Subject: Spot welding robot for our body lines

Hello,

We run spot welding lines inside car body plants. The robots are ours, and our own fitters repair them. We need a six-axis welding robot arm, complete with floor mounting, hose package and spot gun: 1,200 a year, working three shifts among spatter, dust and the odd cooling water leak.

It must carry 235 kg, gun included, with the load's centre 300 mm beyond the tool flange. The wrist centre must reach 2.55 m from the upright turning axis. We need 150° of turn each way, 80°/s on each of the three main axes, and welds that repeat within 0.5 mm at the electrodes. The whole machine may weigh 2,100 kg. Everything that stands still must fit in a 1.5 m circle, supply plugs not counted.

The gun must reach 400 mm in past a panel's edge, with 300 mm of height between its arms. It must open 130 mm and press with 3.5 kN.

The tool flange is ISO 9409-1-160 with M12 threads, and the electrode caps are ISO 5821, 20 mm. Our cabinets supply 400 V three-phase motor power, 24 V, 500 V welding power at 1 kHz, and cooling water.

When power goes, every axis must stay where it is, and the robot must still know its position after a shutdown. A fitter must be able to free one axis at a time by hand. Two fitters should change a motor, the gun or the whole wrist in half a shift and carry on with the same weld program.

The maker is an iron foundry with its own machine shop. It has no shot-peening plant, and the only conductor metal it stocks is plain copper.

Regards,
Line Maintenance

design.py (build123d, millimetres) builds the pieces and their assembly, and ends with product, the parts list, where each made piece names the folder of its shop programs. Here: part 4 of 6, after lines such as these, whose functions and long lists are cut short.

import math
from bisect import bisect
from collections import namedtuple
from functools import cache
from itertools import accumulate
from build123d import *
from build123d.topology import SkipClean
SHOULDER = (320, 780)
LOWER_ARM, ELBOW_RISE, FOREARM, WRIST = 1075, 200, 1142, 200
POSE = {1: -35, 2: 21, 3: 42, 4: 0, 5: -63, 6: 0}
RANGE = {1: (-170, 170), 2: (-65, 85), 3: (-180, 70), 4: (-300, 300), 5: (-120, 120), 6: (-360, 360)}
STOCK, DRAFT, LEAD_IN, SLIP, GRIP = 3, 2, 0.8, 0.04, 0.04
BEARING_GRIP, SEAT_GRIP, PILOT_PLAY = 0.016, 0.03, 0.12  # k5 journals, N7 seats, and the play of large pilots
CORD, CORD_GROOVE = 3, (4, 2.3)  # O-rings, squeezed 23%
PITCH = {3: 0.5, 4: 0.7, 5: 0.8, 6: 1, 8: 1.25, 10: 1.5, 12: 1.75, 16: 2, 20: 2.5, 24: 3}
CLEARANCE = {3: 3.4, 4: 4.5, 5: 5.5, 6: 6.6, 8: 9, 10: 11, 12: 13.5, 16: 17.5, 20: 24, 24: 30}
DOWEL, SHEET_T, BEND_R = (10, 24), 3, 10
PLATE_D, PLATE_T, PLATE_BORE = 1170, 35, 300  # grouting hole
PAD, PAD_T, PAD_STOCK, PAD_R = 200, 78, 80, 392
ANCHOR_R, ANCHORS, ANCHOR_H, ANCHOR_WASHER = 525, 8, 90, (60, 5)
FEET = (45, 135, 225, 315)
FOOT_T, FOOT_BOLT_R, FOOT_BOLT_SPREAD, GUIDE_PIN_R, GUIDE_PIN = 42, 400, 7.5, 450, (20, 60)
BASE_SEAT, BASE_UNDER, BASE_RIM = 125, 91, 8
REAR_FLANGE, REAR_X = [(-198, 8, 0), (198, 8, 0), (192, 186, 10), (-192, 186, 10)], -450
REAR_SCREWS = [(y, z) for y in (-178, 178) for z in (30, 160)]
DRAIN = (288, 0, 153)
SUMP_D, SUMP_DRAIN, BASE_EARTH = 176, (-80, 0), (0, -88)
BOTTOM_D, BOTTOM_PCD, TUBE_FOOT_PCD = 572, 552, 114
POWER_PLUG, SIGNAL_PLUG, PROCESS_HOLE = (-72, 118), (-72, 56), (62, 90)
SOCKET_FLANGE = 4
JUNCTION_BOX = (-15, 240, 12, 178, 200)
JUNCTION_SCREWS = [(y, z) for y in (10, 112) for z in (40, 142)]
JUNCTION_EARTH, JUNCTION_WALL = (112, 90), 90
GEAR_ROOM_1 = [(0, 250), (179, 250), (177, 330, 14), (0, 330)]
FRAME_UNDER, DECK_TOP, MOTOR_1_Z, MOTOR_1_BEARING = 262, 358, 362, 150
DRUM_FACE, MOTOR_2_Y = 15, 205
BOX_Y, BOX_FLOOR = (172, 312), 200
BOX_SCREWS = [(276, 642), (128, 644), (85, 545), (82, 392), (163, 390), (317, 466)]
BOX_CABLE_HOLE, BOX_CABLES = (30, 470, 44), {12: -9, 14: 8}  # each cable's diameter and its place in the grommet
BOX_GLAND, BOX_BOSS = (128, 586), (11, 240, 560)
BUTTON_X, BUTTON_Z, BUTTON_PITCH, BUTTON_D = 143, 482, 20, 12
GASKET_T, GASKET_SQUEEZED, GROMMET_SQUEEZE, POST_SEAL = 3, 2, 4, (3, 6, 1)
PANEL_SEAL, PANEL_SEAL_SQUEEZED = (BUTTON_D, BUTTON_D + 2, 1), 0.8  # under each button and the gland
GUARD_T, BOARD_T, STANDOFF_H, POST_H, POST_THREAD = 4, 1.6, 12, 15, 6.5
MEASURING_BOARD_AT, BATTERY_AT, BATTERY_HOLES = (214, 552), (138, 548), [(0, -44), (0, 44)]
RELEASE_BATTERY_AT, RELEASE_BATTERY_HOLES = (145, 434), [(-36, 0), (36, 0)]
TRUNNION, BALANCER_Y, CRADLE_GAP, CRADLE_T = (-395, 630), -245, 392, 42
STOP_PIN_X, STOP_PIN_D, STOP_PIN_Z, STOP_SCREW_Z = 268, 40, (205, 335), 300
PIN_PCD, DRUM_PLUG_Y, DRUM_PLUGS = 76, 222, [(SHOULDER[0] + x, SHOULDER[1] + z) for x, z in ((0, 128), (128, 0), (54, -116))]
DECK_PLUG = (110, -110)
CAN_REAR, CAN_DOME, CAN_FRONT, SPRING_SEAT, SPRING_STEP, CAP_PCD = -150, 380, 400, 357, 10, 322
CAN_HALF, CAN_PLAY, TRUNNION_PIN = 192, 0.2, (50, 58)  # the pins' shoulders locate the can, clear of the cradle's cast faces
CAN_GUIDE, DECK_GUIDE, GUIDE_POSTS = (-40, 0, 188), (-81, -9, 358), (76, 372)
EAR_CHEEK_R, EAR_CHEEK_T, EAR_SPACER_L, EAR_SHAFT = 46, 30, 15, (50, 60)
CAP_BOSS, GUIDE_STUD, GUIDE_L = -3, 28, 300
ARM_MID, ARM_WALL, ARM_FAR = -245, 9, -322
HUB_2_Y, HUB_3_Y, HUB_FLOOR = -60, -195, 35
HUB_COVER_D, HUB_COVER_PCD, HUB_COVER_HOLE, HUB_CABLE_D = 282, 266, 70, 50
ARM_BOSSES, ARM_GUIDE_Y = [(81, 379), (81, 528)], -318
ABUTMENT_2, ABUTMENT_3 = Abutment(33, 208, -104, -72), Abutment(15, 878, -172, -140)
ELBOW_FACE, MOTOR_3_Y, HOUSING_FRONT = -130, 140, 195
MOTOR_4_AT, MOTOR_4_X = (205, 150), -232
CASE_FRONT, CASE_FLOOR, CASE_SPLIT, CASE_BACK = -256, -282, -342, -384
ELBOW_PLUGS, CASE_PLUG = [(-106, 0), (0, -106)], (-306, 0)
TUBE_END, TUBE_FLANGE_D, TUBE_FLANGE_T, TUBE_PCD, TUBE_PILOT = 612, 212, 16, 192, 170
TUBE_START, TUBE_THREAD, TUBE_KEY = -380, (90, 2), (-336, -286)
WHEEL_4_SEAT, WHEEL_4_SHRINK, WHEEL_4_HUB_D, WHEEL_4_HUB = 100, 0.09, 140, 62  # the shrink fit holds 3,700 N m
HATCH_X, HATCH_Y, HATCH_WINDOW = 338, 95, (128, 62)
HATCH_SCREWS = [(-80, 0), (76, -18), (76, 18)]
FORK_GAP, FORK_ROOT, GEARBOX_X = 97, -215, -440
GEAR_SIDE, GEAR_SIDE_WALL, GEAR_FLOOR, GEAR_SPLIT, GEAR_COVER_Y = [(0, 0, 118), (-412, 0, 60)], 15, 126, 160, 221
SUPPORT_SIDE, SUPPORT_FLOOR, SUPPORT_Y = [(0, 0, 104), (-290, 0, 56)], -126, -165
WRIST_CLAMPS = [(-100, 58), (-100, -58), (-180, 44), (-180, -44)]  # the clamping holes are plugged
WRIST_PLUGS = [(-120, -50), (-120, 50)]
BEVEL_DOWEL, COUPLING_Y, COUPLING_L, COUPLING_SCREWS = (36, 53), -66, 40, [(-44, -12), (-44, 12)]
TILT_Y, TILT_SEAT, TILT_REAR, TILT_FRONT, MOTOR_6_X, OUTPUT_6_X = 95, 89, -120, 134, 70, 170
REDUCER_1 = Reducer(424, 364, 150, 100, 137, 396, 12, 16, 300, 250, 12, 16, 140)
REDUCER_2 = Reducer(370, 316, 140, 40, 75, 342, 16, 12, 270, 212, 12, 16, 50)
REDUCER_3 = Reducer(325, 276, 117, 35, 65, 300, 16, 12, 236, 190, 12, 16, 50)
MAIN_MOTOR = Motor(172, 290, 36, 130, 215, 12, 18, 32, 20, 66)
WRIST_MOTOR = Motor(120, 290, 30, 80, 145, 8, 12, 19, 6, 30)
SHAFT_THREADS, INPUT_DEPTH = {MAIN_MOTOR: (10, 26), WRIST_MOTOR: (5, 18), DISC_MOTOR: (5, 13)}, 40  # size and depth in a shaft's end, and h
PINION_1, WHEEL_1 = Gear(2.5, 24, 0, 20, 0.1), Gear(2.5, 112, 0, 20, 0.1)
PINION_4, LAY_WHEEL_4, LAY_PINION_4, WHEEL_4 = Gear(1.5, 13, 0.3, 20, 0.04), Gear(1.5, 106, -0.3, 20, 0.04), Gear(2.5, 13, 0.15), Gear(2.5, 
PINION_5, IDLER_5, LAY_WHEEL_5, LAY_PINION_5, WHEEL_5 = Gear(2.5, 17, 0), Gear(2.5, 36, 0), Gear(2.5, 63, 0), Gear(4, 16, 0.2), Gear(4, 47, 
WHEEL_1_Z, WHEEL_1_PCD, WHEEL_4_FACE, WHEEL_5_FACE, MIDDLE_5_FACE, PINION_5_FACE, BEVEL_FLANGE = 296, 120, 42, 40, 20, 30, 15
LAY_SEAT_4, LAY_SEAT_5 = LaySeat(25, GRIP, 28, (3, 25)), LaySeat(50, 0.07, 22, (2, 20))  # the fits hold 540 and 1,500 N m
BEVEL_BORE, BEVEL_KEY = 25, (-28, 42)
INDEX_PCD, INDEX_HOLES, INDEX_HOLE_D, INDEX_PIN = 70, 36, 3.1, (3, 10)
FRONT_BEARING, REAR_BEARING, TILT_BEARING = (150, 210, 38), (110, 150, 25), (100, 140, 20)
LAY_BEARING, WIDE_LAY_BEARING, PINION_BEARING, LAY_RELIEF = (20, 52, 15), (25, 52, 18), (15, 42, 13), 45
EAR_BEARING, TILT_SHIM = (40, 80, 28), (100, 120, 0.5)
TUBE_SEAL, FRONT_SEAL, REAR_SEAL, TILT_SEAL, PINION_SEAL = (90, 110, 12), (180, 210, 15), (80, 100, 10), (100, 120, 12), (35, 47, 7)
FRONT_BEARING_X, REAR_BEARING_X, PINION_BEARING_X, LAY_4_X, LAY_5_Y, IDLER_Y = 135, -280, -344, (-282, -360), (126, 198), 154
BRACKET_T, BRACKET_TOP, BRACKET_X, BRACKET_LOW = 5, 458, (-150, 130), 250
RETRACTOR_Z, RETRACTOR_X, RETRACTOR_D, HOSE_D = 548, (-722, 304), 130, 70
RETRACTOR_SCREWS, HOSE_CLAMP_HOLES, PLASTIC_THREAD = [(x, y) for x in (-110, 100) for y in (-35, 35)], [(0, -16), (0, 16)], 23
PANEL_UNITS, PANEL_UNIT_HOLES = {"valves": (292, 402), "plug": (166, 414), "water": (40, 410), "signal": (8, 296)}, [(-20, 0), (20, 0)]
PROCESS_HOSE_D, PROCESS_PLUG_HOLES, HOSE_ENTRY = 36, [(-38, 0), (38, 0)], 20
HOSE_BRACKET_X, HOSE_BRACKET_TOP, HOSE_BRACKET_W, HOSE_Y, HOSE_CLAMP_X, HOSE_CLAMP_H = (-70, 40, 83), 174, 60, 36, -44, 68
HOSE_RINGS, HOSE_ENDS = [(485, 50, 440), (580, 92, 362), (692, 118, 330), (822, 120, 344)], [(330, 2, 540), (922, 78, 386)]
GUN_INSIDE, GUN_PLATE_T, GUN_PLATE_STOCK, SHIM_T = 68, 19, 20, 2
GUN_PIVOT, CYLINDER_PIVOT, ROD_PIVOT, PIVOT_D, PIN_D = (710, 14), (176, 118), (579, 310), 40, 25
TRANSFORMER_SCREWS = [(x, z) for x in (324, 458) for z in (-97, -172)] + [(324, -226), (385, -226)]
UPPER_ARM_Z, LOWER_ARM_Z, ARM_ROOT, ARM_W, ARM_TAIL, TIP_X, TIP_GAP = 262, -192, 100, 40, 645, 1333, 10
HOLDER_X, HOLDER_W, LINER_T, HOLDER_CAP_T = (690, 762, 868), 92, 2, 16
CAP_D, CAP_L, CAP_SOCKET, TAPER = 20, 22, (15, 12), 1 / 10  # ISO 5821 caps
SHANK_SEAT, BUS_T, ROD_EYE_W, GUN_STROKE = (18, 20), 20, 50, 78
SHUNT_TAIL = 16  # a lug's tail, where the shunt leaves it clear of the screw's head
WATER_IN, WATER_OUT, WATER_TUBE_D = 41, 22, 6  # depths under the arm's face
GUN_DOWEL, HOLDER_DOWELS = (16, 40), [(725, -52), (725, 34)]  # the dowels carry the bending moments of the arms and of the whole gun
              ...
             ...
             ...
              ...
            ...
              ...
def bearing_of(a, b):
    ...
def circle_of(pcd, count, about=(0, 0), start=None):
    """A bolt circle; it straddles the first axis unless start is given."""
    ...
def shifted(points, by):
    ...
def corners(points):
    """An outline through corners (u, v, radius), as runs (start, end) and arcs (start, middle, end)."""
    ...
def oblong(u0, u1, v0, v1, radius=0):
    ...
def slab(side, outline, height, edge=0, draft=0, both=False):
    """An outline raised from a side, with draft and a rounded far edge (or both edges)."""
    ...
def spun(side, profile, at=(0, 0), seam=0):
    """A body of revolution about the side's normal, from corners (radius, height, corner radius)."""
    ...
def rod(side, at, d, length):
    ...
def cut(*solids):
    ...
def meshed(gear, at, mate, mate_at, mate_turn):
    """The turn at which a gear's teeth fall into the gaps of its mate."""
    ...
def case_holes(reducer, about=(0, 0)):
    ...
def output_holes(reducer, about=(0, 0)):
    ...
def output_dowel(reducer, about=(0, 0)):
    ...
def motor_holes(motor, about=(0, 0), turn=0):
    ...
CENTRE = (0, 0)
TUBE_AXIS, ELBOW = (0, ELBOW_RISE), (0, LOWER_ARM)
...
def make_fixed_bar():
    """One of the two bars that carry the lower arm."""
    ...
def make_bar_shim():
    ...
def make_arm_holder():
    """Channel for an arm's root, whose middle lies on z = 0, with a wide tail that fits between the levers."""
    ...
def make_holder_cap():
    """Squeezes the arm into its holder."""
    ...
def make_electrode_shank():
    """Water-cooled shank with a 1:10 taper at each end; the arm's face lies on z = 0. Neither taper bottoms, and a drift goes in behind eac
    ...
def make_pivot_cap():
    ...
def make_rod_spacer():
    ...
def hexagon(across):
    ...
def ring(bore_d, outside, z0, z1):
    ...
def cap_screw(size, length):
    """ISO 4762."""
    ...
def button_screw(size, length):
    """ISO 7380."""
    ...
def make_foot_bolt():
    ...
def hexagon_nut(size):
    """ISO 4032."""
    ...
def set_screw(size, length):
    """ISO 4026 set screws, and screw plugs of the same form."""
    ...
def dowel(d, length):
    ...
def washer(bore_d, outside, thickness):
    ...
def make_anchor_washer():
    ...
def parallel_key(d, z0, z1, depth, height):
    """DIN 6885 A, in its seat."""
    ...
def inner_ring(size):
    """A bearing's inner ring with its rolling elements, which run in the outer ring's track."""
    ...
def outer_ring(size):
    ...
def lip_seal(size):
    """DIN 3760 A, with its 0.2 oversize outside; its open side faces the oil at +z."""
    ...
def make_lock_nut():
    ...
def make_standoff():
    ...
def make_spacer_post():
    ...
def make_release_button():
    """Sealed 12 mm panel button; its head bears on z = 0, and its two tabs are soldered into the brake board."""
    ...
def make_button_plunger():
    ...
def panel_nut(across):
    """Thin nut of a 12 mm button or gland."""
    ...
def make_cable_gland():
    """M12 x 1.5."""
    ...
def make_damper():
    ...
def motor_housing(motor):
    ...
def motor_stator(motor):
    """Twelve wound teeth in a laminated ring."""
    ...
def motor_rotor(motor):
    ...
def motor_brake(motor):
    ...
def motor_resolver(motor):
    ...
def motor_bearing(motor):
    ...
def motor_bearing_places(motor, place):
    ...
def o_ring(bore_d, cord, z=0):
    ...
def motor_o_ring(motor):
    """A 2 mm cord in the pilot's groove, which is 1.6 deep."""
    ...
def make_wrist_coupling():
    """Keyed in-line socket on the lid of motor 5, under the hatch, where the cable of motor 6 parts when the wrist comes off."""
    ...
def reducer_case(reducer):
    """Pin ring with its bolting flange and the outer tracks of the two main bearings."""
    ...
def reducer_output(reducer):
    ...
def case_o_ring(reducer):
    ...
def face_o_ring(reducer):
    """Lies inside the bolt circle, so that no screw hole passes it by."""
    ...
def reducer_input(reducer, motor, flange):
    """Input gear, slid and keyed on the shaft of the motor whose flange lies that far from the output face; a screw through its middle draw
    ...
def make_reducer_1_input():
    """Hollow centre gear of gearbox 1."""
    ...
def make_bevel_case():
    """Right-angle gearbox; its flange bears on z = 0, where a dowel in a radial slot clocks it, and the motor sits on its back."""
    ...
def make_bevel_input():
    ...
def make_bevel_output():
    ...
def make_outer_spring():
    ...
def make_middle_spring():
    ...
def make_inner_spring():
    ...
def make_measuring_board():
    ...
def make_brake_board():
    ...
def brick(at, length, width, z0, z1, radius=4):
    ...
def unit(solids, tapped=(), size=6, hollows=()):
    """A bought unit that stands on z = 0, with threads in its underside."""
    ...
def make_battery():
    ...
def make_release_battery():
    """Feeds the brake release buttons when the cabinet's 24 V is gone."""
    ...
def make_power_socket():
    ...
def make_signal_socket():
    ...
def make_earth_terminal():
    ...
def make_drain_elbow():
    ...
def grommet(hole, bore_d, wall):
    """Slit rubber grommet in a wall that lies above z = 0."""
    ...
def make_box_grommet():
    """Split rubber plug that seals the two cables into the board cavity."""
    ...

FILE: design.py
def make_junction_box():
    """Closed enclosure with a room for the water couplings and, behind a wall, one for the welding terminals.

    Two tubes, sealed from both rooms, let a driver through to the connector plate's screws."""
    y0, y1, z0, z1, deep = JUNCTION_BOX
    middle, tubes = ((y0 + y1) / 2, -(z0 + z1) / 2), [(y, -z) for y, z in REAR_SCREWS[2:]]
    rooms = [brick(middle, y1 - y0 - 8, z1 - z0 - 8, a, b) - [rod(top(0), at, 20, deep) for at in tubes] for a, b in ((14, JUNCTION_WALL), (JUNCTION_WALL + 4, deep - 4))]
    return unit([brick(middle, y1 - y0, z1 - z0, 0, deep, 6), brick((middle[0], -z1 + 6), y1 - y0 + 6, 18, 1, deep + 3, 4)], [(y, -z) for y, z in [*JUNCTION_SCREWS, JUNCTION_EARTH]],
                hollows=[*rooms, *(rod(top(0), at, 14, deep + 4) for at in tubes), rod(top(0), (PROCESS_HOLE[0], -PROCESS_HOLE[1]), PROCESS_HOSE_D + 1, 20)])


def make_valve_block():
    valves = [brick((x, 0), 20, 64, 24, 62, 3) for x in range(-48, 49, 24)] + [rod(top(60), (x, y), 14, 16) for x in range(-48, 49, 24) for y in (-18, 18)]
    return unit([brick(CENTRE, 140, 72, 0, 26), *valves], PANEL_UNIT_HOLES)


def make_process_plug():
    return unit([brick(CENTRE, 100, 66, 0, 22), brick(CENTRE, 92, 58, 0, 86, 10), *(brick((0, y), 80, 5, 80, 91, 2) for y in (-16, 0, 16)),
                 *(brick((0, y), 56, 6, 14, 44, 2) for y in (-33, 33)), rod(rear(-40), (0, 56), 40, 24)], PROCESS_PLUG_HOLES, hollows=[rod(top(0), CENTRE, PROCESS_HOSE_D + 1, HOSE_ENTRY)])


def make_water_manifold():
    fittings = [slab(top(34), hexagon(24), 30).moved(Pos(x, 0)) for x in (-32, 0, 32)] + [rod(right(0), (x, 52), 18, 38) for x in (-32, 0, 32)]
    return unit([brick(CENTRE, 100, 46, 0, 36), *fittings], PANEL_UNIT_HOLES)


def make_signal_box():
    return unit([brick(CENTRE, 60, 66, 0, 40, 5), *(rod(front(28), (y, 20), 16, 18) for y in (-16, 16))], PANEL_UNIT_HOLES)


def make_retractor():
    """Spring tube, open hose trough and front guide, on two feet; its axis is z, and -y is its underside."""
    (x0, x1), r, drop = RETRACTOR_X, RETRACTOR_D / 2, RETRACTOR_Z - BRACKET_TOP
    with BuildPart() as shell:
        add(spun(top(0), [(0, x0), (24, x0, 4), (24, x0 + 22), (r - 4, x0 + 50, 60), (r + 2, -372), (r + 8, -368), (r + 8, -345), (r + 3, -340), (r + 4, -280), (r + 2, 140),
                          (r + 15, 190, 30), (r + 13, 262, 20), (r - 8, x1, 8), (HOSE_D / 2 + 3, x1), (HOSE_D / 2 + 3, 262), (r - 2, 200), (r - 3, -290), (12, -290), (12, -296),
                          (r - 3, -296), (r - 9, x0 + 80), (0, x0 + 80)], seam=180))
        cut(slab(front(8), oblong(-100, 100, -272, 150, 30), 100))
        add([slab(right(-r + 1), oblong(-48, 48, x - 22, x + 22, 6), drop - r + 1) for x in sorted({x for x, _ in RETRACTOR_SCREWS})])
        add([slab(front(-9), oblong(y - 12, y + 12, x - 12, x + 12, 5), 18) for x, y in ((-356, r + 10), (-356, -r - 10), (225, r + 18), (225, -r - 18), (280, r + 8))])
        cut(*(rod(left(-drop), (y, x), 8, PLASTIC_THREAD) for x, y in RETRACTOR_SCREWS))
    return shell.part


def make_retractor_spring():
    return ring(88, 100, RETRACTOR_X[0] + 80, -296)


def make_wear_ring():
    """Its two halves are screwed together round the corrugated hose."""
    r = HOSE_D / 2
    return spun(top(0), [(r, -20), (r + 7, -20), (r + 17, -9, 8), (r + 17, 9, 8), (r + 7, 20), (r, 20)])


def make_hose_clamp():
    return unit([brick(CENTRE, 50, 56, 0, 18), spun(front(0), [(0, -24), (54, -24, 6), (54, 24, 6), (0, 24)], (0, HOSE_CLAMP_H), seam=90)],
                hollows=[rod(front(-30), (0, HOSE_CLAMP_H), HOSE_D + 1, 60), *(rod(top(0), at, 8, PLASTIC_THREAD) for at in HOSE_CLAMP_HOLES)])


@cache
def hose_guide(height):
    """Two-piece ring for the process hose, on a post with an M12 stud."""
    with BuildPart() as guide:
        add([slab(top(0), hexagon(22), height - 36), rod(under(0), CENTRE, 12, 14), spun(left(0), [(21, -22, 5), (46, -22, 6), (46, 22, 6), (21, 22, 5)], (0, height))])
        add([brick((x, 0), 22, 30, height - 12, height + 12, 3) for x in (-50, 50)])
    return guide.part


def make_cable_clip():
    """Twin cable clamp on a post with an M8 stud."""
    with BuildPart() as clip:
        add([slab(top(0), hexagon(17), 14), rod(under(0), CENTRE, 8, 12), brick((0, 44), 22, 110, 12, 18, 3), brick((0, 100), 54, 34, -120, -96), brick((0, 84), 22, 6, -100, 16, 2)])
        cut(*(rod(top(-125), (x, 102), 17, 40) for x in (-11, 11)))
    return clip.part


def make_transformer():
    """Medium-frequency transformer with its rectifier and the primary plug box underneath."""
    with BuildPart() as case:
        add(slab(left(-GUN_INSIDE), corners([(290, -205, 12), (310, -205), (310, -238, 8), (399, -238, 8), (399, -205), (530, -205, 8), (530, -130, 4), (490, -130, 4), (490, -50, 8), (290, -50, 12)]), 2 * GUN_INSIDE))
        add(slab(left(-56), oblong(262, 486, -80, 60, 16), 112, 8, both=True))
        add(slab(left(-36), oblong(474, 546, -304, -196, 8), 72, 6, both=True))
        cut(*(rod(side, at, 10, 24) for side in (left(-GUN_INSIDE), right(GUN_INSIDE)) for at in TRANSFORMER_SCREWS))
    return case.part


def make_terminal():
    """A secondary pole of the transformer; its contact face lies on z = 0."""
    with BuildPart() as pole:
        add(slab(under(0), oblong(-56, 24, -38, 38), 40))
        cut(rod(under(0), CENTRE, 10, 24))
    return pole.part


def make_shunt_lug():
    return unit([brick((SHUNT_TAIL / 2, 0), 40 + SHUNT_TAIL, ARM_W, 0, BUS_T, 3)], hollows=[rod(top(0), CENTRE, CLEARANCE[10], BUS_T)])


def make_arm_liner():
    """Bonded on an arm's root, to insulate it from its holder."""
    with BuildPart() as liner:
        half, high = ARM_W / 2, ARM_ROOT / 2
        add(slab(front(HOLDER_X[0]), oblong(-half - LINER_T, half + LINER_T, -high - LINER_T, high + LINER_T, 2), HOLDER_X[2] - HOLDER_X[0]))
        cut(slab(front(HOLDER_X[0]), oblong(-half, half, -high, high), HOLDER_X[2] - HOLDER_X[0]))
    return liner.part


def make_gun_cylinder():
    """Electric cylinder: servo motor, brake and roller screw in one tube, on a wide trunnion at the origin."""
    with BuildPart() as body:
        add(spun(front(0), [(0, -80), (38, -80, 6), (38, 60), (33, 66), (33, 258), (38, 260), (38, 286, 3), (22.05, 286), (22.05, 40), (0, 40)], seam=90))
        add(rod(left(0.1 - GUN_INSIDE), CENTRE, 44, 2 * GUN_INSIDE - 0.2))
        cut(rod(left(-GUN_INSIDE), CENTRE, PIN_D + SLIP, 2 * GUN_INSIDE))
    return body.part


def make_gun_rod():
    with BuildPart() as ram:
        add([rod(front(42 + GUN_STROKE), CENTRE, 44, CYLINDER_L - GUN_STROKE - 54), rod(left(-ROD_EYE_W / 2), (CYLINDER_L, 0), 50, ROD_EYE_W)])
        cut(rod(left(-ROD_EYE_W), (CYLINDER_L, 0), PIN_D + SLIP, 2 * ROD_EYE_W))
    return ram.part


def make_pivot_bush():
    inside, outside = (PIVOT_D + SLIP) / 2, (PIVOT_D + 4 + GRIP) / 2
    return spun(top(0), [(inside, 0.1 - SHIM_T), (26.5, 0.1 - SHIM_T), (26.5, 0), (outside, 0), (outside, 14), (inside, 14)])


def make_water_tube():
    """Leads the water down the shank to the cap; it comes back round the tube."""
    return ring(WATER_TUBE_D - 1, WATER_TUBE_D + GRIP, 4 - WATER_IN, SHANK_L + 8)


def make_electrode_cap():
    """ISO 5821 type F, with its 1:10 socket."""
    mouth, depth = CAP_SOCKET
    return spun(top(0), [(mouth / 2, 0), (CAP_D / 2, 0), (CAP_D / 2, CAP_L, 7), (0, CAP_L), (0, depth), ((mouth - TAPER * depth) / 2, depth)])


# ---------------------------------------------------------------- where the links stand

FLIP = Rot(180, 0, 0)
BASE = Pos(0, 0, PLATE_T + PAD_T) * Rot(0, 0, 180 - POSE[1])
FLOOR = Rot(0, 0, 180 - POSE[1] + FEET[0])
FRAME = BASE * Rot(0, 0, POSE[1])
LOWER = FRAME * Pos(SHOULDER[0], 0, SHOULDER[1]) * Rot(0, POSE[2], 0)
UPPER = LOWER * Pos(0, 0, LOWER_ARM) * Rot(0, POSE[3], 0)
FORE = UPPER * Pos(0, 0, ELBOW_RISE) * Rot(POSE[4], 0, 0)
FORK = FORE * Pos(FOREARM, 0, 0)
HAND = FORK * Rot(0, POSE[5], 0)
DISC = HAND * Rot(POSE[6], 0, 0)
GUN = DISC * Pos(WRIST, 0, 0)
BALANCER = FRAME * Pos(TRUNNION[0], BALANCER_Y, TRUNNION[1]) * Rot(0, -bearing_of(TRUNNION, EAR_IN_FRAME), 0)
CYLINDER = GUN * Pos(CYLINDER_PIVOT[0], 0, CYLINDER_PIVOT[1]) * Rot(0, -bearing_of(CYLINDER_PIVOT, ROD_PIVOT), 0)
UPPER_HOLDER, LOWER_HOLDER = GUN * Pos(0, 0, UPPER_ARM_Z), GUN * Pos(0, 0, LOWER_ARM_Z) * FLIP
TUBE = FORE * front(0).at() * Rot(0, 0, 90)

MOTOR_1 = FRAME * top(MOTOR_1_Z).at(MOTOR_1_AT) * Rot(0, 0, MOTOR_1_BEARING + 90)
MOTOR_2 = FRAME * left(MOTOR_2_Y).at(SHOULDER) * Rot(0, 0, 90)
MOTOR_3 = UPPER * left(MOTOR_3_Y).at() * Rot(0, 0, -90)
MOTOR_4 = UPPER * front(MOTOR_4_X).at(MOTOR_4_AT)
MOTOR_5 = FORK * rear(GEARBOX_X - BEVEL_FLANGE).at()
MOTOR_6 = HAND * rear(MOTOR_6_X).at()

TURN_4 = meshed(LAY_PINION_4, LAY_4_AT, WHEEL_4, TUBE_AXIS, 90 + POSE[4])
TURN_5 = meshed(LAY_PINION_5, LAY_5_AT, WHEEL_5, CENTRE, POSE[5])
TURN_IDLER = meshed(IDLER_5, IDLER_AT, LAY_WHEEL_5, LAY_5_AT, TURN_5)
ROTOR_1 = FRAME * top(MOTOR_1_Z).at(MOTOR_1_AT) * Rot(0, 0, meshed(PINION_1, MOTOR_1_AT, WHEEL_1, CENTRE, 0))
ROTOR_4 = MOTOR_4 * Rot(0, 0, meshed(PINION_4, MOTOR_4_AT, LAY_WHEEL_4, LAY_4_AT, TURN_4))
LAY_4 = UPPER * front(LAY_4_X[0]).at(LAY_4_AT) * Rot(0, 0, TURN_4) * FLIP
LAY_5 = FORK * left(LAY_5_ENDS[1]).at(LAY_5_AT) * Rot(0, 0, TURN_5) * FLIP
IDLER = FORK * left(0).at(IDLER_AT) * Rot(0, 0, TURN_IDLER)
SHAFT_5 = FORK * left(0).at(PINION_5_AT) * Rot(0, 0, meshed(PINION_5, PINION_5_AT, IDLER_5, IDLER_AT, TURN_IDLER))
ECCENTRICS = [*((UPPER, seat) for seat in LAY_4_SEATS), *((FORK, seat) for seat in FORK_SEATS + COVER_SEATS)]


def on(link, side, points, piece):
    """A copy at each point of a side."""
    return [link * side.at(at) * piece for at in points]


def both_sides(y):
    return left(y), right(-y)


def wear_ring_place(k):
    """The k-th wear ring, square to the hose."""
    points = [Vector(p) for p in (HOSE_ENDS[0], *HOSE_RINGS, HOSE_ENDS[1])][k:k + 3]
    return UPPER * Plane(points[1], z_dir=(points[1] - points[0]).normalized() + (points[2] - points[1]).normalized()).location


def spot(link, *point):
    return [round(v, 3) for v in (link * Pos(*point)).position]


def way(link, *direction):
    return [round(v, 6) for v in ((link * Pos(*direction)).position - link.position).normalized()]


def copies(name, last, first=1):
    return [f"{name}-{k}" for k in range(first, last + 1)]


def motor_parts(kind, k):
    """The fixed parts of the k-th motor of a kind."""
    return [f"{kind} motor {part}-{k}" for part in ("housing", "stator", "brake", "resolver", "O-ring")] + copies(f"{kind} motor bearing", 2 * k, 2 * k - 1)


def whole_motor(kind, k):
    return motor_parts(kind, k) + [f"{kind} motor rotor-{k}"]


def gearbox(axis):
    """A gearbox as it goes in; the input gears of axes 2, 3 and 6 go in on their motors."""
    return [f"Gearbox {axis} {part}-1" for part in ["case", "output"] + ["case O-ring", "face O-ring"] * (axis != 5) + ["input"] * (axis in (1, 5))]


def rings(name, k=1):
    return [f"{name} bearing {part} ring-{k}" for part in ("outer", "inner")]


def put(names, link, side, travel):
    """A step of the assembly; side names the link's axis from which the pieces come."""
    direction = [int(side[0] + "1") * (side[1] == axis) for axis in "xyz"]
    return {"put": [names] if isinstance(names, str) else names, "from": way(link, *direction), "travel": travel}


def sleeved(k, bearing, *way_in):
    """The steps that fit the k-th eccentric sleeve, its index pin and its bearing."""
    return [put(names, *way_in) for names in (f"Eccentric sleeve-{k}", f"Index pin-{k}", bearing)]


def steer(name, link, *moves):
    """A step of several straight moves in the link's frame, from the piece's place outward."""
    return {"put": [name], "path": [[round(math.hypot(*move) * v, 3) for v in way(link, *move)] for move in moves]}


def hinge(name, carrier, body, link, at, axis, **more):
    return {"name": name, "type": "hinge", "on": carrier, "moves": body, "at": spot(link, *at), "axis": way(link, *axis), **more}


def travel(axis):
    return [end - POSE[axis] for end in RANGE[axis]]


LINKS = {"base": BASE, "frame": FRAME, "balancer": BALANCER, "lower arm": LOWER, "arm housing": UPPER, "forearm": FORE, "tilt housing": HAND, "gun": GUN, "gun lever": GUN}


def cable(d, colour, *legs):
    """A cable through legs (body, points in that body's frame)."""
    stations = [(body, Vector(spot(LINKS[body], *point))) for body, *points in legs for point in points]
    runs = [(b - a).normalized() for (_, a), (_, b) in zip(stations, stations[1:])]
    return {"d": d, "finish": colour, "through": [[body, list(p), [round(v, 3) for v in (a + b).normalized()]] for (body, p), a, b in zip(stations, runs[:1] + runs, runs + runs[-1:])]}


def through_grommet(d):
    """The straight run of a cable through the wall of the board cavity."""
    return [(BOX_CABLE_HOLE[0] + BOX_CABLES[d], y, BOX_CABLE_HOLE[1]) for y in (BOX_Y[0] - 30, BOX_Y[0], BOX_FLOOR, BOX_FLOOR + 6)]


def made(folder, material, finish, **more):
    return {"folder": folder, "material": material, "finish": finish, **more}


def bought(name, material, finish, grams, **more):
    return {"bought": name, "material": material, "finish": finish, "grams": grams, **more}


def threads(side, points, size, depth, male=False, pitch=None):
    return [{"male": male, "d": size, "pitch": pitch or PITCH[size], "from": list(side.point(at)), "to": list(side.point(at, -depth))} for at in points]


def output_threads(reducer):
    return threads(under(0), output_holes(reducer), reducer.out_screw, 2 * reducer.out_screw)


ORANGE, YELLOW, BLUE, BLACK, EARTH = "#e2511a paint", "#eeb006 paint", "#2a2a6e plastic", "black rubber", "#9cb826 plastic"
IRON, CAST_ALUMINIUM, ALUMINIUM, MILD_STEEL, SHEET_STEEL = "ductile iron", "aluminium A356", "aluminium 6061-T6", "mild steel S235", "steel DC01"
GEAR_STEEL, ALLOY_STEEL, SHAFT_STEEL, BEARING_STEEL, BRACKET_STEEL = "case-hardening steel 16MnCr5", "alloy steel 42CrMo4", "steel C45", "bearing steel 100Cr6", "structural steel S355"
X, Y, Z, ORIGIN = (1, 0, 0), (0, 1, 0), (0, 0, 1), (0, 0, 0)

if __name__ == "__main__":
    floor_pad = make_floor_pad()
    earth_terminal = make_earth_terminal()
    trunnion_pin = make_trunnion_pin()
    eccentric_sleeve = make_eccentric_sleeve()
    damper = make_damper()
    wear_ring = make_wear_ring()
    gun_plate = make_gun_plate()
    gun_dowel = dowel(GUN_DOWEL[0] + SEAT_GRIP, GUN_DOWEL[1])
    bar_shim = make_bar_shim()
    fixed_bar = make_fixed_bar()
    gun_lever = make_gun_lever()
    arm_holder = make_arm_holder()
    holder_cap = make_holder_cap()
    arm_liner = make_arm_liner()
    water_tube = make_water_tube()
    electrode_shank = make_electrode_shank()
    electrode_cap = make_electrode_cap()
    terminal = make_terminal()
    shunt_lug = make_shunt_lug()
    pivot_bush = make_pivot_bush()
    rod_spacer = make_rod_spacer()
    pivot_cap = make_pivot_cap()
    assembly = Compound(children=[
        FLOOR * make_floor_plate(),  # Floor plate-1
        *[FLOOR * Pos(0, 0, PLATE_T) * Rot(0, 0, 90 * k) * floor_pad for k in range(4)],  # Floor pad
        *on(FLOOR, top(0), circle_of(2 * ANCHOR_R, ANCHORS), dowel(20, ANCHOR_H)),  # Anchor
        *on(FLOOR, top(PLATE_T), circle_of(2 * ANCHOR_R, ANCHORS), make_anchor_washer()),  # Anchor washer
        *on(FLOOR, top(PLATE_T + ANCHOR_WASHER[1]), circle_of(2 * ANCHOR_R, ANCHORS), hexagon_nut(20)),  # Anchor nut
        *on(BASE, top(-GUIDE_PIN[1] / 2), GUIDE_PINS[::2], dowel(*GUIDE_PIN)),  # Guide pin
        BASE * make_base(),  # Base-1
        *on(BASE, top(FOOT_T), FOOT_BOLTS, washer(25, 44, 4)),  # Foot washer
        *on(BASE, top(FOOT_T + 4), FOOT_BOLTS, make_foot_bolt()),  # Foot bolt
        *on(BASE, under(BASE_UNDER), output_holes(REDUCER_1), cap_screw(16, 60)),  # Base screw
        BASE * top(BASE_SEAT - 12).at(*output_dowel(REDUCER_1)) * dowel(*DOWEL),  # Dowel-1
        BASE * make_cable_tube(),  # Cable tube-1
        *on(BASE, under(BASE_UNDER - 6), circle_of(TUBE_FOOT_PCD, 4), cap_screw(6, 16)),  # Tube screw
        BASE * under(BASE_RIM).at() * make_bottom_plate(),  # Bottom plate-1
        *on(BASE, under(BASE_RIM - 2), circle_of(BOTTOM_PCD, 4, start=0), button_screw(6, 12)),  # Cover screw
        BASE * front(REAR_X - SHEET_T).at() * make_connector_plate(),  # Connector plate-1
        *on(BASE, front(REAR_X), JUNCTION_SCREWS, button_screw(6, 12)),  # Cover screw
        *on(BASE, rear(REAR_X - SHEET_T), REAR_SCREWS, button_screw(6, 12)),  # Cover screw
        BASE * rear(REAR_X - SHEET_T).at(POWER_PLUG) * make_power_socket(),  # Power socket-1
        BASE * rear(REAR_X - SHEET_T).at(SIGNAL_PLUG) * make_signal_socket(),  # Signal socket-1
        *on(BASE, rear(REAR_X - SHEET_T - SOCKET_FLANGE), POWER_SCREWS, cap_screw(4, 12)),  # Power socket screw
        *on(BASE, front(REAR_X), POWER_SCREWS, hexagon_nut(4)),  # Power socket nut
        *on(BASE, rear(REAR_X - SHEET_T - SOCKET_FLANGE), SIGNAL_SCREWS, cap_screw(3, 12)),  # Signal socket screw
        *on(BASE, front(REAR_X), SIGNAL_SCREWS, hexagon_nut(3)),  # Signal socket nut
        BASE * top(BASE_UNDER + CORD_GROOVE[1] / 2).at() * o_ring(TUBE_SEAL[0] + 2, CORD),  # Tube O-ring-1
        BASE * under(BASE_UNDER).at(SUMP_DRAIN) * make_drain_elbow(),  # Drain elbow-1
        BASE * under(BASE_UNDER).at(BASE_EARTH) * Rot(0, 0, 180) * earth_terminal,  # Earth terminal-1
        BASE * under(BASE_UNDER).sunk(-1.7).at(BASE_EARTH) * cap_screw(6, 12),  # Earth screw-1
        BASE * rear(REAR_X - SHEET_T).at() * make_junction_box(),  # Junction box-1
        BASE * front(DRAIN[0] + 2).at(DRAIN[1:]) * set_screw(20, 16),  # Drain plug-1
        FRAME * top(BASE_SEAT).at() * reducer_case(REDUCER_1),  # Gearbox 1 case-1
        BASE * top(BASE_SEAT).at() * reducer_output(REDUCER_1),  # Gearbox 1 output-1
        FRAME * top(BASE_SEAT).at() * case_o_ring(REDUCER_1),  # Gearbox 1 case O-ring-1
        BASE * top(BASE_SEAT).at() * face_o_ring(REDUCER_1),  # Gearbox 1 face O-ring-1
        FRAME * top(BASE_SEAT).at() * make_reducer_1_input(),  # Gearbox 1 input-1
        FRAME * top(WHEEL_1_Z).at() * make_wheel_1(),  # Wheel 1-1
        *on(FRAME, top(WHEEL_1_Z + 15), circle_of(WHEEL_1_PCD, 8), cap_screw(8, 25)),  # Wheel screw
        FRAME * make_frame(),  # Frame-1
        *on(FRAME, under(BASE_SEAT + REDUCER_1.flange_from), case_holes(REDUCER_1), cap_screw(16, 60)),  # Frame screw
        FRAME * under(GEAR_ROOM_1[-1][1] + TUBE_SEAL[2] + 1).at() * lip_seal(TUBE_SEAL),  # Tube seal-1
        FRAME * Pos(STOP_PIN_X, 0, 0) * make_stop_pin(),  # Stop pin-1
        FRAME * front(STOP_PIN_X + (STOP_PIN_D - SLIP) / 2 + 12).at((0, STOP_SCREW_Z)) * set_screw(8, 12),  # Set screw-1
        MOTOR_1 * motor_housing(MAIN_MOTOR),  # Main motor housing-1

        MOTOR_1 * motor_stator(MAIN_MOTOR),  # Main motor stator-1
        MOTOR_1 * motor_brake(MAIN_MOTOR),  # Main motor brake-1
        MOTOR_1 * motor_resolver(MAIN_MOTOR),  # Main motor resolver-1
        MOTOR_1 * motor_o_ring(MAIN_MOTOR),  # Main motor O-ring-1
        *[place * motor_bearing(MAIN_MOTOR) for place in motor_bearing_places(MAIN_MOTOR, MOTOR_1)],  # Main motor bearing
        ROTOR_1 * motor_rotor(MAIN_MOTOR),  # Main motor rotor-1
        ROTOR_1 * make_pinion_1(),  # Pinion 1-1
        ROTOR_1 * under(-MAIN_MOTOR.reach - 2).at() * washer(10.5, 40, 3),  # Pinion washer-1
        ROTOR_1 * under(-MAIN_MOTOR.reach - 5).at() * cap_screw(10, 25),  # Pinion screw-1
        *on(MOTOR_1, top(MAIN_MOTOR.flange), motor_holes(MAIN_MOTOR), cap_screw(12, 35)),  # Motor screw
        MOTOR_2 * motor_housing(MAIN_MOTOR),  # Main motor housing-2
        MOTOR_2 * motor_stator(MAIN_MOTOR),  # Main motor stator-2
        MOTOR_2 * motor_brake(MAIN_MOTOR),  # Main motor brake-2
        MOTOR_2 * motor_resolver(MAIN_MOTOR),  # Main motor resolver-2
        MOTOR_2 * motor_o_ring(MAIN_MOTOR),  # Main motor O-ring-2
        *[place * motor_bearing(MAIN_MOTOR) for place in motor_bearing_places(MAIN_MOTOR, MOTOR_2)],  # Main motor bearing
        MOTOR_2 * motor_rotor(MAIN_MOTOR),  # Main motor rotor-2
        *on(MOTOR_2, top(MAIN_MOTOR.flange), motor_holes(MAIN_MOTOR), cap_screw(12, 35)),  # Motor screw
        FRAME * left(HUB_2_Y).at(SHOULDER) * Rot(0, 0, 90) * reducer_case(REDUCER_2),  # Gearbox 2 case-1
        LOWER * left(HUB_2_Y).at() * reducer_output(REDUCER_2),  # Gearbox 2 output-1
        FRAME * left(HUB_2_Y).at(SHOULDER) * Rot(0, 0, 90) * case_o_ring(REDUCER_2),  # Gearbox 2 case O-ring-1
        LOWER * left(HUB_2_Y).at() * face_o_ring(REDUCER_2),  # Gearbox 2 face O-ring-1
        FRAME * left(HUB_2_Y).at(SHOULDER) * Rot(0, 0, 90) * reducer_input(REDUCER_2, MAIN_MOTOR, MOTOR_2_Y - HUB_2_Y),  # Gearbox 2 input-1
        FRAME * right(HUB_2_Y + REDUCER_2.length - INPUT_DEPTH).at(SHOULDER) * cap_screw(10, 120),  # Input 2 screw-1
        *on(FRAME, right(HUB_2_Y + REDUCER_2.flange_from), case_holes(REDUCER_2, SHOULDER), cap_screw(12, 55)),  # Gearbox 2 screw
        *on(FRAME, left(DRUM_PLUG_Y), DRUM_PLUGS, set_screw(16, 12)),  # Oil plug
        FRAME * top(DECK_TOP).at(DECK_PLUG) * set_screw(16, 12),  # Oil plug-4
        FRAME * left(BOX_Y[0]).at(BOX_CABLE_HOLE) * make_box_grommet(),  # Box grommet-1
        *on(FRAME, left(BOX_FLOOR), shifted(MEASURING_BOARD_HOLES, MEASURING_BOARD_AT), make_standoff()),  # Standoff
        FRAME * left(BOX_FLOOR + STANDOFF_H).at(MEASURING_BOARD_AT) * make_measuring_board(),  # Measuring board-1
        FRAME * left(BOX_FLOOR).at(BATTERY_AT) * make_battery(),  # Battery-1
        FRAME * left(BOX_FLOOR).at(RELEASE_BATTERY_AT) * make_release_battery(),  # Release battery-1
        *on(FRAME, left(BOX_FLOOR + STANDOFF_H + BOARD_T), shifted(MEASURING_BOARD_HOLES, MEASURING_BOARD_AT), cap_screw(3, 6)),  # Board screw
        *on(FRAME, left(BOX_FLOOR + 2), shifted(BATTERY_HOLES, BATTERY_AT), cap_screw(3, 6)),  # Board screw
        *on(FRAME, right(BRAKE_BOARD_Y), BRAKE_BOARD_POSTS, cap_screw(3, 6)),  # Board screw
        *on(FRAME, left(BOX_FLOOR + 2), shifted(RELEASE_BATTERY_HOLES, RELEASE_BATTERY_AT), cap_screw(3, 6)),  # Board screw
        FRAME * left(BRAKE_BOARD_Y).at((BUTTON_X, BUTTON_Z)) * make_brake_board(),  # Brake board-1
        *on(FRAME, right(COVER_Y - POST_SEAL[2]), BRAKE_BOARD_POSTS, make_spacer_post()),  # Spacer post
        *on(FRAME, right(COVER_Y), BRAKE_BOARD_POSTS, washer(*POST_SEAL)),  # Post seal
        FRAME * right(COVER_Y + SHEET_T).at() * make_board_cover(),  # Board cover-1
        FRAME * right(COVER_Y).at() * make_board_gasket(),  # Board gasket-1
        *on(FRAME, left(COVER_Y + SHEET_T), [*BUTTONS, BOX_GLAND], washer(*PANEL_SEAL)),  # Panel seal
        *on(FRAME, left(BUTTON_Y), BUTTONS, make_release_button()),  # Release button
        *on(FRAME, left(BUTTON_Y), BUTTONS, make_button_plunger()),  # Button plunger
        *on(FRAME, right(COVER_Y), BUTTONS, panel_nut(14)),  # Button nut
        FRAME * left(BUTTON_Y).at(BOX_GLAND) * make_cable_gland(),  # Cable gland-1
        FRAME * right(COVER_Y).at(BOX_GLAND) * panel_nut(15),  # Gland nut-1
        FRAME * right(COVER_Y + SHEET_T + GUARD_T).at() * make_button_guard(),  # Button guard-1
        *on(FRAME, left(COVER_Y + SHEET_T + GUARD_T), BRAKE_BOARD_POSTS, cap_screw(3, 12)),  # Guard screw
        *on(FRAME, left(COVER_Y + SHEET_T), BOX_SCREWS, button_screw(6, 12)),  # Cover screw
        *[FRAME * side.at(TRUNNION) * trunnion_pin for side in CRADLE_SIDES],  # Trunnion pin
        *on(FRAME, CRADLE_SIDES[0].sunk(-8), circle_of(PIN_PCD, 4, TRUNNION), button_screw(8, 20)),  # Pin screw
        *on(FRAME, CRADLE_SIDES[1].sunk(-8), circle_of(PIN_PCD, 4, TRUNNION), button_screw(8, 20)),  # Pin screw
        FRAME * Pos(*DECK_GUIDE) * Rot(0, 0, 90) * hose_guide(GUIDE_POSTS[1]),  # Tall hose guide-1
        BALANCER * make_balancer_housing(),  # Balancer housing-1
        BALANCER * front(CAN_REAR).at() * make_balancer_cap(),  # Balancer cap-1
        *on(BALANCER, rear(CAN_REAR - 11), circle_of(CAP_PCD, 8), cap_screw(8, 25)),  # Cap screw
        BALANCER * front(CAN_REAR + CAP_BOSS).at() * make_guide_rod(),  # Guide rod-1
        BALANCER * front(CAN_REAR + CAP_BOSS).at() * make_guide_bush(),  # Guide bush-1
        BALANCER * front(CAN_FRONT).at() * make_guide_ring(),  # Guide ring-1
        *[BALANCER * side.at() * washer(50, 55 + GRIP, 25) for side in (right(CAN_HALF), left(-CAN_HALF))],  # Trunnion bush
        BALANCER * front(PISTON_X - SPRING_STEP).at() * make_outer_spring(),  # Outer spring-1
        BALANCER * front(PISTON_X).at() * make_middle_spring(),  # Middle spring-1
        BALANCER * front(PISTON_X).at() * make_inner_spring(),  # Inner spring-1
        BALANCER * Pos(*CAN_GUIDE) * hose_guide(GUIDE_POSTS[0]),  # Short hose guide-1
        BALANCER * front(PISTON_X).at() * make_piston(),  # Piston-1
        BALANCER * front(PISTON_X).at() * make_piston_rod(),  # Piston rod-1
        BALANCER * front(PISTON_X + ROD_L).at() * make_ear_stud(),  # Ear stud-1
        BALANCER * Pos(BALANCER_L, 0, 0) * make_ear(),  # Ear-1
        LOWER * left(BALANCER_Y - EAR_BEARING[2] / 2).at(EAR_AT) * outer_ring(EAR_BEARING),  # Ear bearing outer ring-1
        LOWER * left(BALANCER_Y - EAR_BEARING[2] / 2).at(EAR_AT) * inner_ring(EAR_BEARING),  # Ear bearing inner ring-1
        LOWER * make_lower_arm(),  # Lower arm-1
        LOWER * EAR_CHEEKS[1].at(EAR_AT) * make_ear_shaft(),  # Ear shaft-1
        LOWER * right(EAR_SEAT_Y).at(EAR_AT) * make_ear_spacer(),  # Ear spacer-1
        LOWER * rear(EAR_AT[0] - (EAR_SHAFT[1] + GRIP) / 2 - 12).at(EAR_SCREW_AT) * set_screw(8, 12),  # Set screw-2
        *on(LOWER, right(HUB_2_Y - HUB_FLOOR), output_holes(REDUCER_2), cap_screw(16, 60)),  # Hub screw
        *on(LOWER, right(HUB_3_Y - HUB_FLOOR), output_holes(REDUCER_3, ELBOW), cap_screw(16, 60)),  # Hub screw
        LOWER * left(HUB_2_Y - 12).at(*output_dowel(REDUCER_2)) * dowel(*DOWEL),  # Dowel-2
        LOWER * left(HUB_3_Y - 12).at(*output_dowel(REDUCER_3, ELBOW)) * dowel(*DOWEL),  # Dowel-3
        *on(LOWER, right(ARM_FAR), [CENTRE, ELBOW], make_hub_cover()),  # Hub cover
        *on(LOWER, right(ARM_FAR - SHEET_T), circle_of(HUB_COVER_PCD, 4) + circle_of(HUB_COVER_PCD, 4, ELBOW), button_screw(6, 12)),  # Cover screw
        *on(LOWER, right(ARM_FAR), [CENTRE, ELBOW], grommet(HUB_COVER_HOLE, 46, SHEET_T)),  # Hub grommet
        LOWER * right(HUB_3_Y - HUB_FLOOR).at(ARM_EARTH) * Rot(0, 0, -90) * earth_terminal,  # Earth terminal-2
        LOWER * right(HUB_3_Y - HUB_FLOOR).sunk(-1.7).at(ARM_EARTH) * cap_screw(6, 12),  # Earth screw-2
        BASE * under(BASE_UNDER).at(BASE_EARTHS[1]) * Rot(0, 0, 180) * earth_terminal,  # Earth terminal-3
        BASE * under(BASE_UNDER).sunk(-1.7).at(BASE_EARTHS[1]) * cap_screw(6, 12),  # Earth screw-3
        BASE * front(REAR_X).at(JUNCTION_EARTH) * Rot(0, 0, 90) * earth_terminal,  # Earth terminal-4
        BASE * front(REAR_X).sunk(-1.7).at(JUNCTION_EARTH) * cap_screw(6, 12),  # Earth screw-4
        *on(LOWER, right(ARM_GUIDE_Y), ARM_BOSSES, hose_guide(GUIDE_POSTS[0])),  # Short hose guide
        *on(LOWER, left(ABUTMENT_2.seat_y), DAMPERS_2, damper),  # Damper
        *on(LOWER, left(ABUTMENT_3.seat_y), DAMPERS_3, damper),  # Damper
        *on(LOWER, left(ABUTMENT_2.seat_y + 12), DAMPERS_2, cap_screw(12, 30)),  # Damper screw
        *on(LOWER, left(ABUTMENT_3.seat_y + 12), DAMPERS_3, cap_screw(12, 30)),  # Damper screw
        UPPER * make_arm_housing(),  # Arm housing-1
        UPPER * left(HUB_3_Y).at() * Rot(0, 0, -90) * reducer_case(REDUCER_3),  # Gearbox 3 case-1
        LOWER * left(HUB_3_Y).at(ELBOW) * reducer_output(REDUCER_3),  # Gearbox 3 output-1
        UPPER * left(HUB_3_Y).at() * Rot(0, 0, -90) * case_o_ring(REDUCER_3),  # Gearbox 3 case O-ring-1
        LOWER * left(HUB_3_Y).at(ELBOW) * face_o_ring(REDUCER_3),  # Gearbox 3 face O-ring-1
        UPPER * left(HUB_3_Y).at() * Rot(0, 0, -90) * reducer_input(REDUCER_3, MAIN_MOTOR, MOTOR_3_Y - HUB_3_Y),  # Gearbox 3 input-1
        UPPER * right(HUB_3_Y + REDUCER_3.length - INPUT_DEPTH).at() * cap_screw(10, 210),  # Input 3 screw-1
        *on(UPPER, right(HUB_3_Y + REDUCER_3.flange_from), case_holes(REDUCER_3), cap_screw(12, 50)),  # Gearbox 3 screw
        *on(UPPER, left(MOTOR_3_Y), ELBOW_PLUGS, set_screw(16, 12)),  # Oil plug
        *[UPPER * side.sunk(0.5).at(CASE_PLUG) * set_screw(16, 12) for side in CASE_PLUG_SIDES],  # Oil plug
        *on(UPPER, front(CASE_FRONT - 0.5), CASE_CLAMPS, set_screw(8, 10)),  # Clamp hole plug
        MOTOR_3 * motor_housing(MAIN_MOTOR),  # Main motor housing-3
        MOTOR_3 * motor_stator(MAIN_MOTOR),  # Main motor stator-3
        MOTOR_3 * motor_brake(MAIN_MOTOR),  # Main motor brake-3
        MOTOR_3 * motor_resolver(MAIN_MOTOR),  # Main motor resolver-3
        MOTOR_3 * motor_o_ring(MAIN_MOTOR),  # Main motor O-ring-3
        *[place * motor_bearing(MAIN_MOTOR) for place in motor_bearing_places(MAIN_MOTOR, MOTOR_3)],  # Main motor bearing
        MOTOR_3 * motor_rotor(MAIN_MOTOR),  # Main motor rotor-3
        *on(MOTOR_3, top(MAIN_MOTOR.flange), motor_holes(MAIN_MOTOR), cap_screw(12, 35)),  # Motor screw
        MOTOR_4 * motor_housing(WRIST_MOTOR),  # Wrist motor housing-1
        MOTOR_4 * motor_stator(WRIST_MOTOR),  # Wrist motor stator-1
        MOTOR_4 * motor_brake(WRIST_MOTOR),  # Wrist motor brake-1
        MOTOR_4 * motor_resolver(WRIST_MOTOR),  # Wrist motor resolver-1
        MOTOR_4 * motor_o_ring(WRIST_MOTOR),  # Wrist motor O-ring-1
        *[place * motor_bearing(WRIST_MOTOR) for place in motor_bearing_places(WRIST_MOTOR, MOTOR_4)],  # Wrist motor bearing
        ROTOR_4 * motor_rotor(WRIST_MOTOR),  # Wrist motor rotor-1
        *on(MOTOR_4, top(WRIST_MOTOR.flange), motor_holes(WRIST_MOTOR), cap_screw(8, 25)),  # Motor 4 screw
        ROTOR_4 * make_pinion_4(),  # Pinion 4-1
        ROTOR_4 * under(PINION_BEARING_X - PINION_BEARING[2] - MOTOR_4_X).at() * cap_screw(5, 110),  # Input 4 screw-1
        UPPER * rear(PINION_BEARING_X).at(MOTOR_4_AT) * outer_ring(PINION_BEARING),  # Pinion bearing outer ring-1
        UPPER * rear(PINION_BEARING_X).at(MOTOR_4_AT) * inner_ring(PINION_BEARING),  # Pinion bearing inner ring-1
        *[link * seat.place * eccentric_sleeve for link, seat in ECCENTRICS],  # Eccentric sleeve
        *[link * seat.pin_place * dowel(*INDEX_PIN) for link, seat in ECCENTRICS],  # Index pin
        LAY_4 * make_lay_shaft_4(),  # Lay shaft 4-1
        LAY_4 * make_lay_wheel_4(),  # Lay wheel 4-1
        LAY_4 * parallel_key(LAY_SEAT_4.d, *LAY_SEAT_4.key, 4, 7),  # Lay key 4-1
        UPPER * front(LAY_4_X[0]).at(LAY_4_AT) * outer_ring(LAY_BEARING),  # Lay bearing outer ring-1
        UPPER * front(LAY_4_X[0]).at(LAY_4_AT) * inner_ring(LAY_BEARING),  # Lay bearing inner ring-1
        UPPER * rear(LAY_4_X[1]).at(LAY_4_AT) * outer_ring(LAY_BEARING),  # Lay bearing outer ring-2
        UPPER * rear(LAY_4_X[1]).at(LAY_4_AT) * inner_ring(LAY_BEARING),  # Lay bearing inner ring-2
        UPPER * make_gear_cover(),  # Gear cover-1
        *on(UPPER, rear(CASE_SPLIT + 8), CASE_DOWELS, dowel(6, 16)),  # Cover dowel
        *on(UPPER, rear(CASE_SPLIT - 16), CASE_SCREWS, cap_screw(8, 30)),  # Case screw
        UPPER * rear(CASE_BACK + 4).at(CLIP_AT) * make_cable_clip(),  # Cable clip-1
        FORE * front(FRONT_BEARING_X).at() * outer_ring(FRONT_BEARING),  # Front bearing outer ring-1
        FORE * front(FRONT_BEARING_X).at() * inner_ring(FRONT_BEARING),  # Front bearing inner ring-1
        FORE * front(REAR_BEARING_X).at() * outer_ring(REAR_BEARING),  # Rear bearing outer ring-1
        FORE * front(REAR_BEARING_X).at() * inner_ring(REAR_BEARING),  # Rear bearing inner ring-1
        FORE * rear(HOUSING_FRONT - 2).at() * lip_seal(FRONT_SEAL),  # Front seal-1
        FORE * front(CASE_BACK + 7).at() * lip_seal(REAR_SEAL),  # Rear seal-1
        TUBE * make_forearm(),  # Forearm-1
        TUBE * make_wheel_4(),  # Wheel 4-1
        TUBE * parallel_key(WHEEL_4_SEAT, *TUBE_KEY, 6, 10),  # Wheel key-1
        FORE * rear(REAR_BEARING_X - WHEEL_4_HUB).at() * make_lock_nut(),  # Lock nut-1
        FORE * left(HATCH_Y).at((HATCH_X, 0)) * make_hatch_cover(),  # Hatch cover-1
        *on(FORE, left(HATCH_Y + SHEET_T), shifted(HATCH_SCREWS, (HATCH_X, 0)), button_screw(5, 10)),  # Hatch screw
        FORK * make_wrist_housing(),  # Wrist housing-1
        *on(FORE, rear(TUBE_END - TUBE_FLANGE_T), circle_of(TUBE_PCD, 12), cap_screw(10, 35)),  # Wrist screw
        MOTOR_5 * motor_housing(WRIST_MOTOR),  # Wrist motor housing-2
        MOTOR_5 * motor_stator(WRIST_MOTOR),  # Wrist motor stator-2
        MOTOR_5 * motor_brake(WRIST_MOTOR),  # Wrist motor brake-2
        MOTOR_5 * motor_resolver(WRIST_MOTOR),  # Wrist motor resolver-2
        MOTOR_5 * motor_o_ring(WRIST_MOTOR),  # Wrist motor O-ring-2
        *[place * motor_bearing(WRIST_MOTOR) for place in motor_bearing_places(WRIST_MOTOR, MOTOR_5)],  # Wrist motor bearing
        MOTOR_5 * motor_rotor(WRIST_MOTOR),  # Wrist motor rotor-2
        *on(MOTOR_5, top(WRIST_MOTOR.flange), motor_holes(WRIST_MOTOR), cap_screw(8, 40)),  # Motor 5 screw
        MOTOR_5 * top(WRIST_MOTOR.length).at() * make_wrist_coupling(),  # Wrist coupling-1
        *on(MOTOR_5, top(WRIST_MOTOR.length + 3), COUPLING_SCREWS, cap_screw(4, 8)),  # Coupling screw
        FORK * rear(GEARBOX_X + 8).at(BEVEL_DOWEL) * dowel(6, 16),  # Gearbox 5 dowel-1
        FORK * rear(GEARBOX_X).at() * make_bevel_case(),  # Gearbox 5 case-1
        FORK * rear(GEARBOX_X).at() * make_bevel_input(),  # Gearbox 5 input-1
        SHAFT_5 * make_bevel_output(),  # Gearbox 5 output-1
        SHAFT_5 * make_pinion_5(),  # Pinion 5-1
        SHAFT_5 * parallel_key(BEVEL_BORE, *BEVEL_KEY, 4, 7),  # Pinion key-1
        FORK * left(GEAR_FLOOR - 8).at(PINION_5_AT) * lip_seal(PINION_SEAL),  # Pinion seal-1
        *on(FORK, left(GEAR_FLOOR - 1), WRIST_CLAMPS, set_screw(8, 10)),  # Clamp hole plug
        IDLER * make_idler_5(),  # Idler 5-1
        LAY_5 * make_lay_shaft_5(),  # Lay shaft 5-1
        LAY_5 * make_lay_wheel_5(),  # Lay wheel 5-1
        LAY_5 * parallel_key(LAY_SEAT_5.d, *LAY_SEAT_5.key, 4, 7),  # Lay key 5-1
        FORK * right(LAY_5_ENDS[0]).at(LAY_5_AT) * outer_ring(WIDE_LAY_BEARING),  # Wide lay bearing outer ring-1
        FORK * right(LAY_5_ENDS[0]).at(LAY_5_AT) * inner_ring(WIDE_LAY_BEARING),  # Wide lay bearing inner ring-1
        FORK * left(LAY_5_ENDS[1]).at(LAY_5_AT) * outer_ring(WIDE_LAY_BEARING),  # Wide lay bearing outer ring-2
        FORK * left(LAY_5_ENDS[1]).at(LAY_5_AT) * inner_ring(WIDE_LAY_BEARING),  # Wide lay bearing inner ring-2
        FORK * right(IDLER_Y).at(IDLER_AT) * outer_ring(LAY_BEARING),  # Lay bearing outer ring-3
        FORK * right(IDLER_Y).at(IDLER_AT) * inner_ring(LAY_BEARING),  # Lay bearing inner ring-3
        FORK * left(LAY_5_Y[1]).at(IDLER_AT) * outer_ring(LAY_BEARING),  # Lay bearing outer ring-4
        FORK * left(LAY_5_Y[1]).at(IDLER_AT) * inner_ring(LAY_BEARING),  # Lay bearing inner ring-4
        FORK * left(LAY_5_Y[1]).at(PINION_5_AT) * outer_ring(LAY_BEARING),  # Lay bearing outer ring-5
        FORK * left(LAY_5_Y[1]).at(PINION_5_AT) * inner_ring(LAY_BEARING),  # Lay bearing inner ring-5
        FORK * make_wrist_cover(),  # Wrist cover-1
        *on(FORK, left(GEAR_SPLIT - 8), WRIST_COVER_DOWELS, dowel(6, 16)),  # Cover dowel
        *on(FORK, left(GEAR_COVER_Y), WRIST_PLUGS, set_screw(16, 12)),  # Oil plug
        FORK * right(SUPPORT_Y).at() * make_support_cover(),  # Support cover-1
        *on(FORK, right(SUPPORT_Y - SHEET_T), SUPPORT_SCREWS, button_screw(6, 12)),  # Cover screw
        FORK * left(GEAR_FLOOR - 16).at() * outer_ring(TILT_BEARING),  # Tilt bearing outer ring-1
        FORK * left(GEAR_FLOOR - 16).at() * inner_ring(TILT_BEARING),  # Tilt bearing inner ring-1
        FORK * left(FORK_GAP + 0.5).at() * lip_seal(TILT_SEAL),  # Tilt seal-1
        FORK * right(SUPPORT_FLOOR + 16).at() * outer_ring(TILT_BEARING),  # Tilt bearing outer ring-2
        FORK * right(SUPPORT_FLOOR + 16).at() * inner_ring(TILT_BEARING),  # Tilt bearing inner ring-2
        FORK * right(-FORK_GAP - 0.5).at() * lip_seal(TILT_SEAL),  # Tilt seal-2
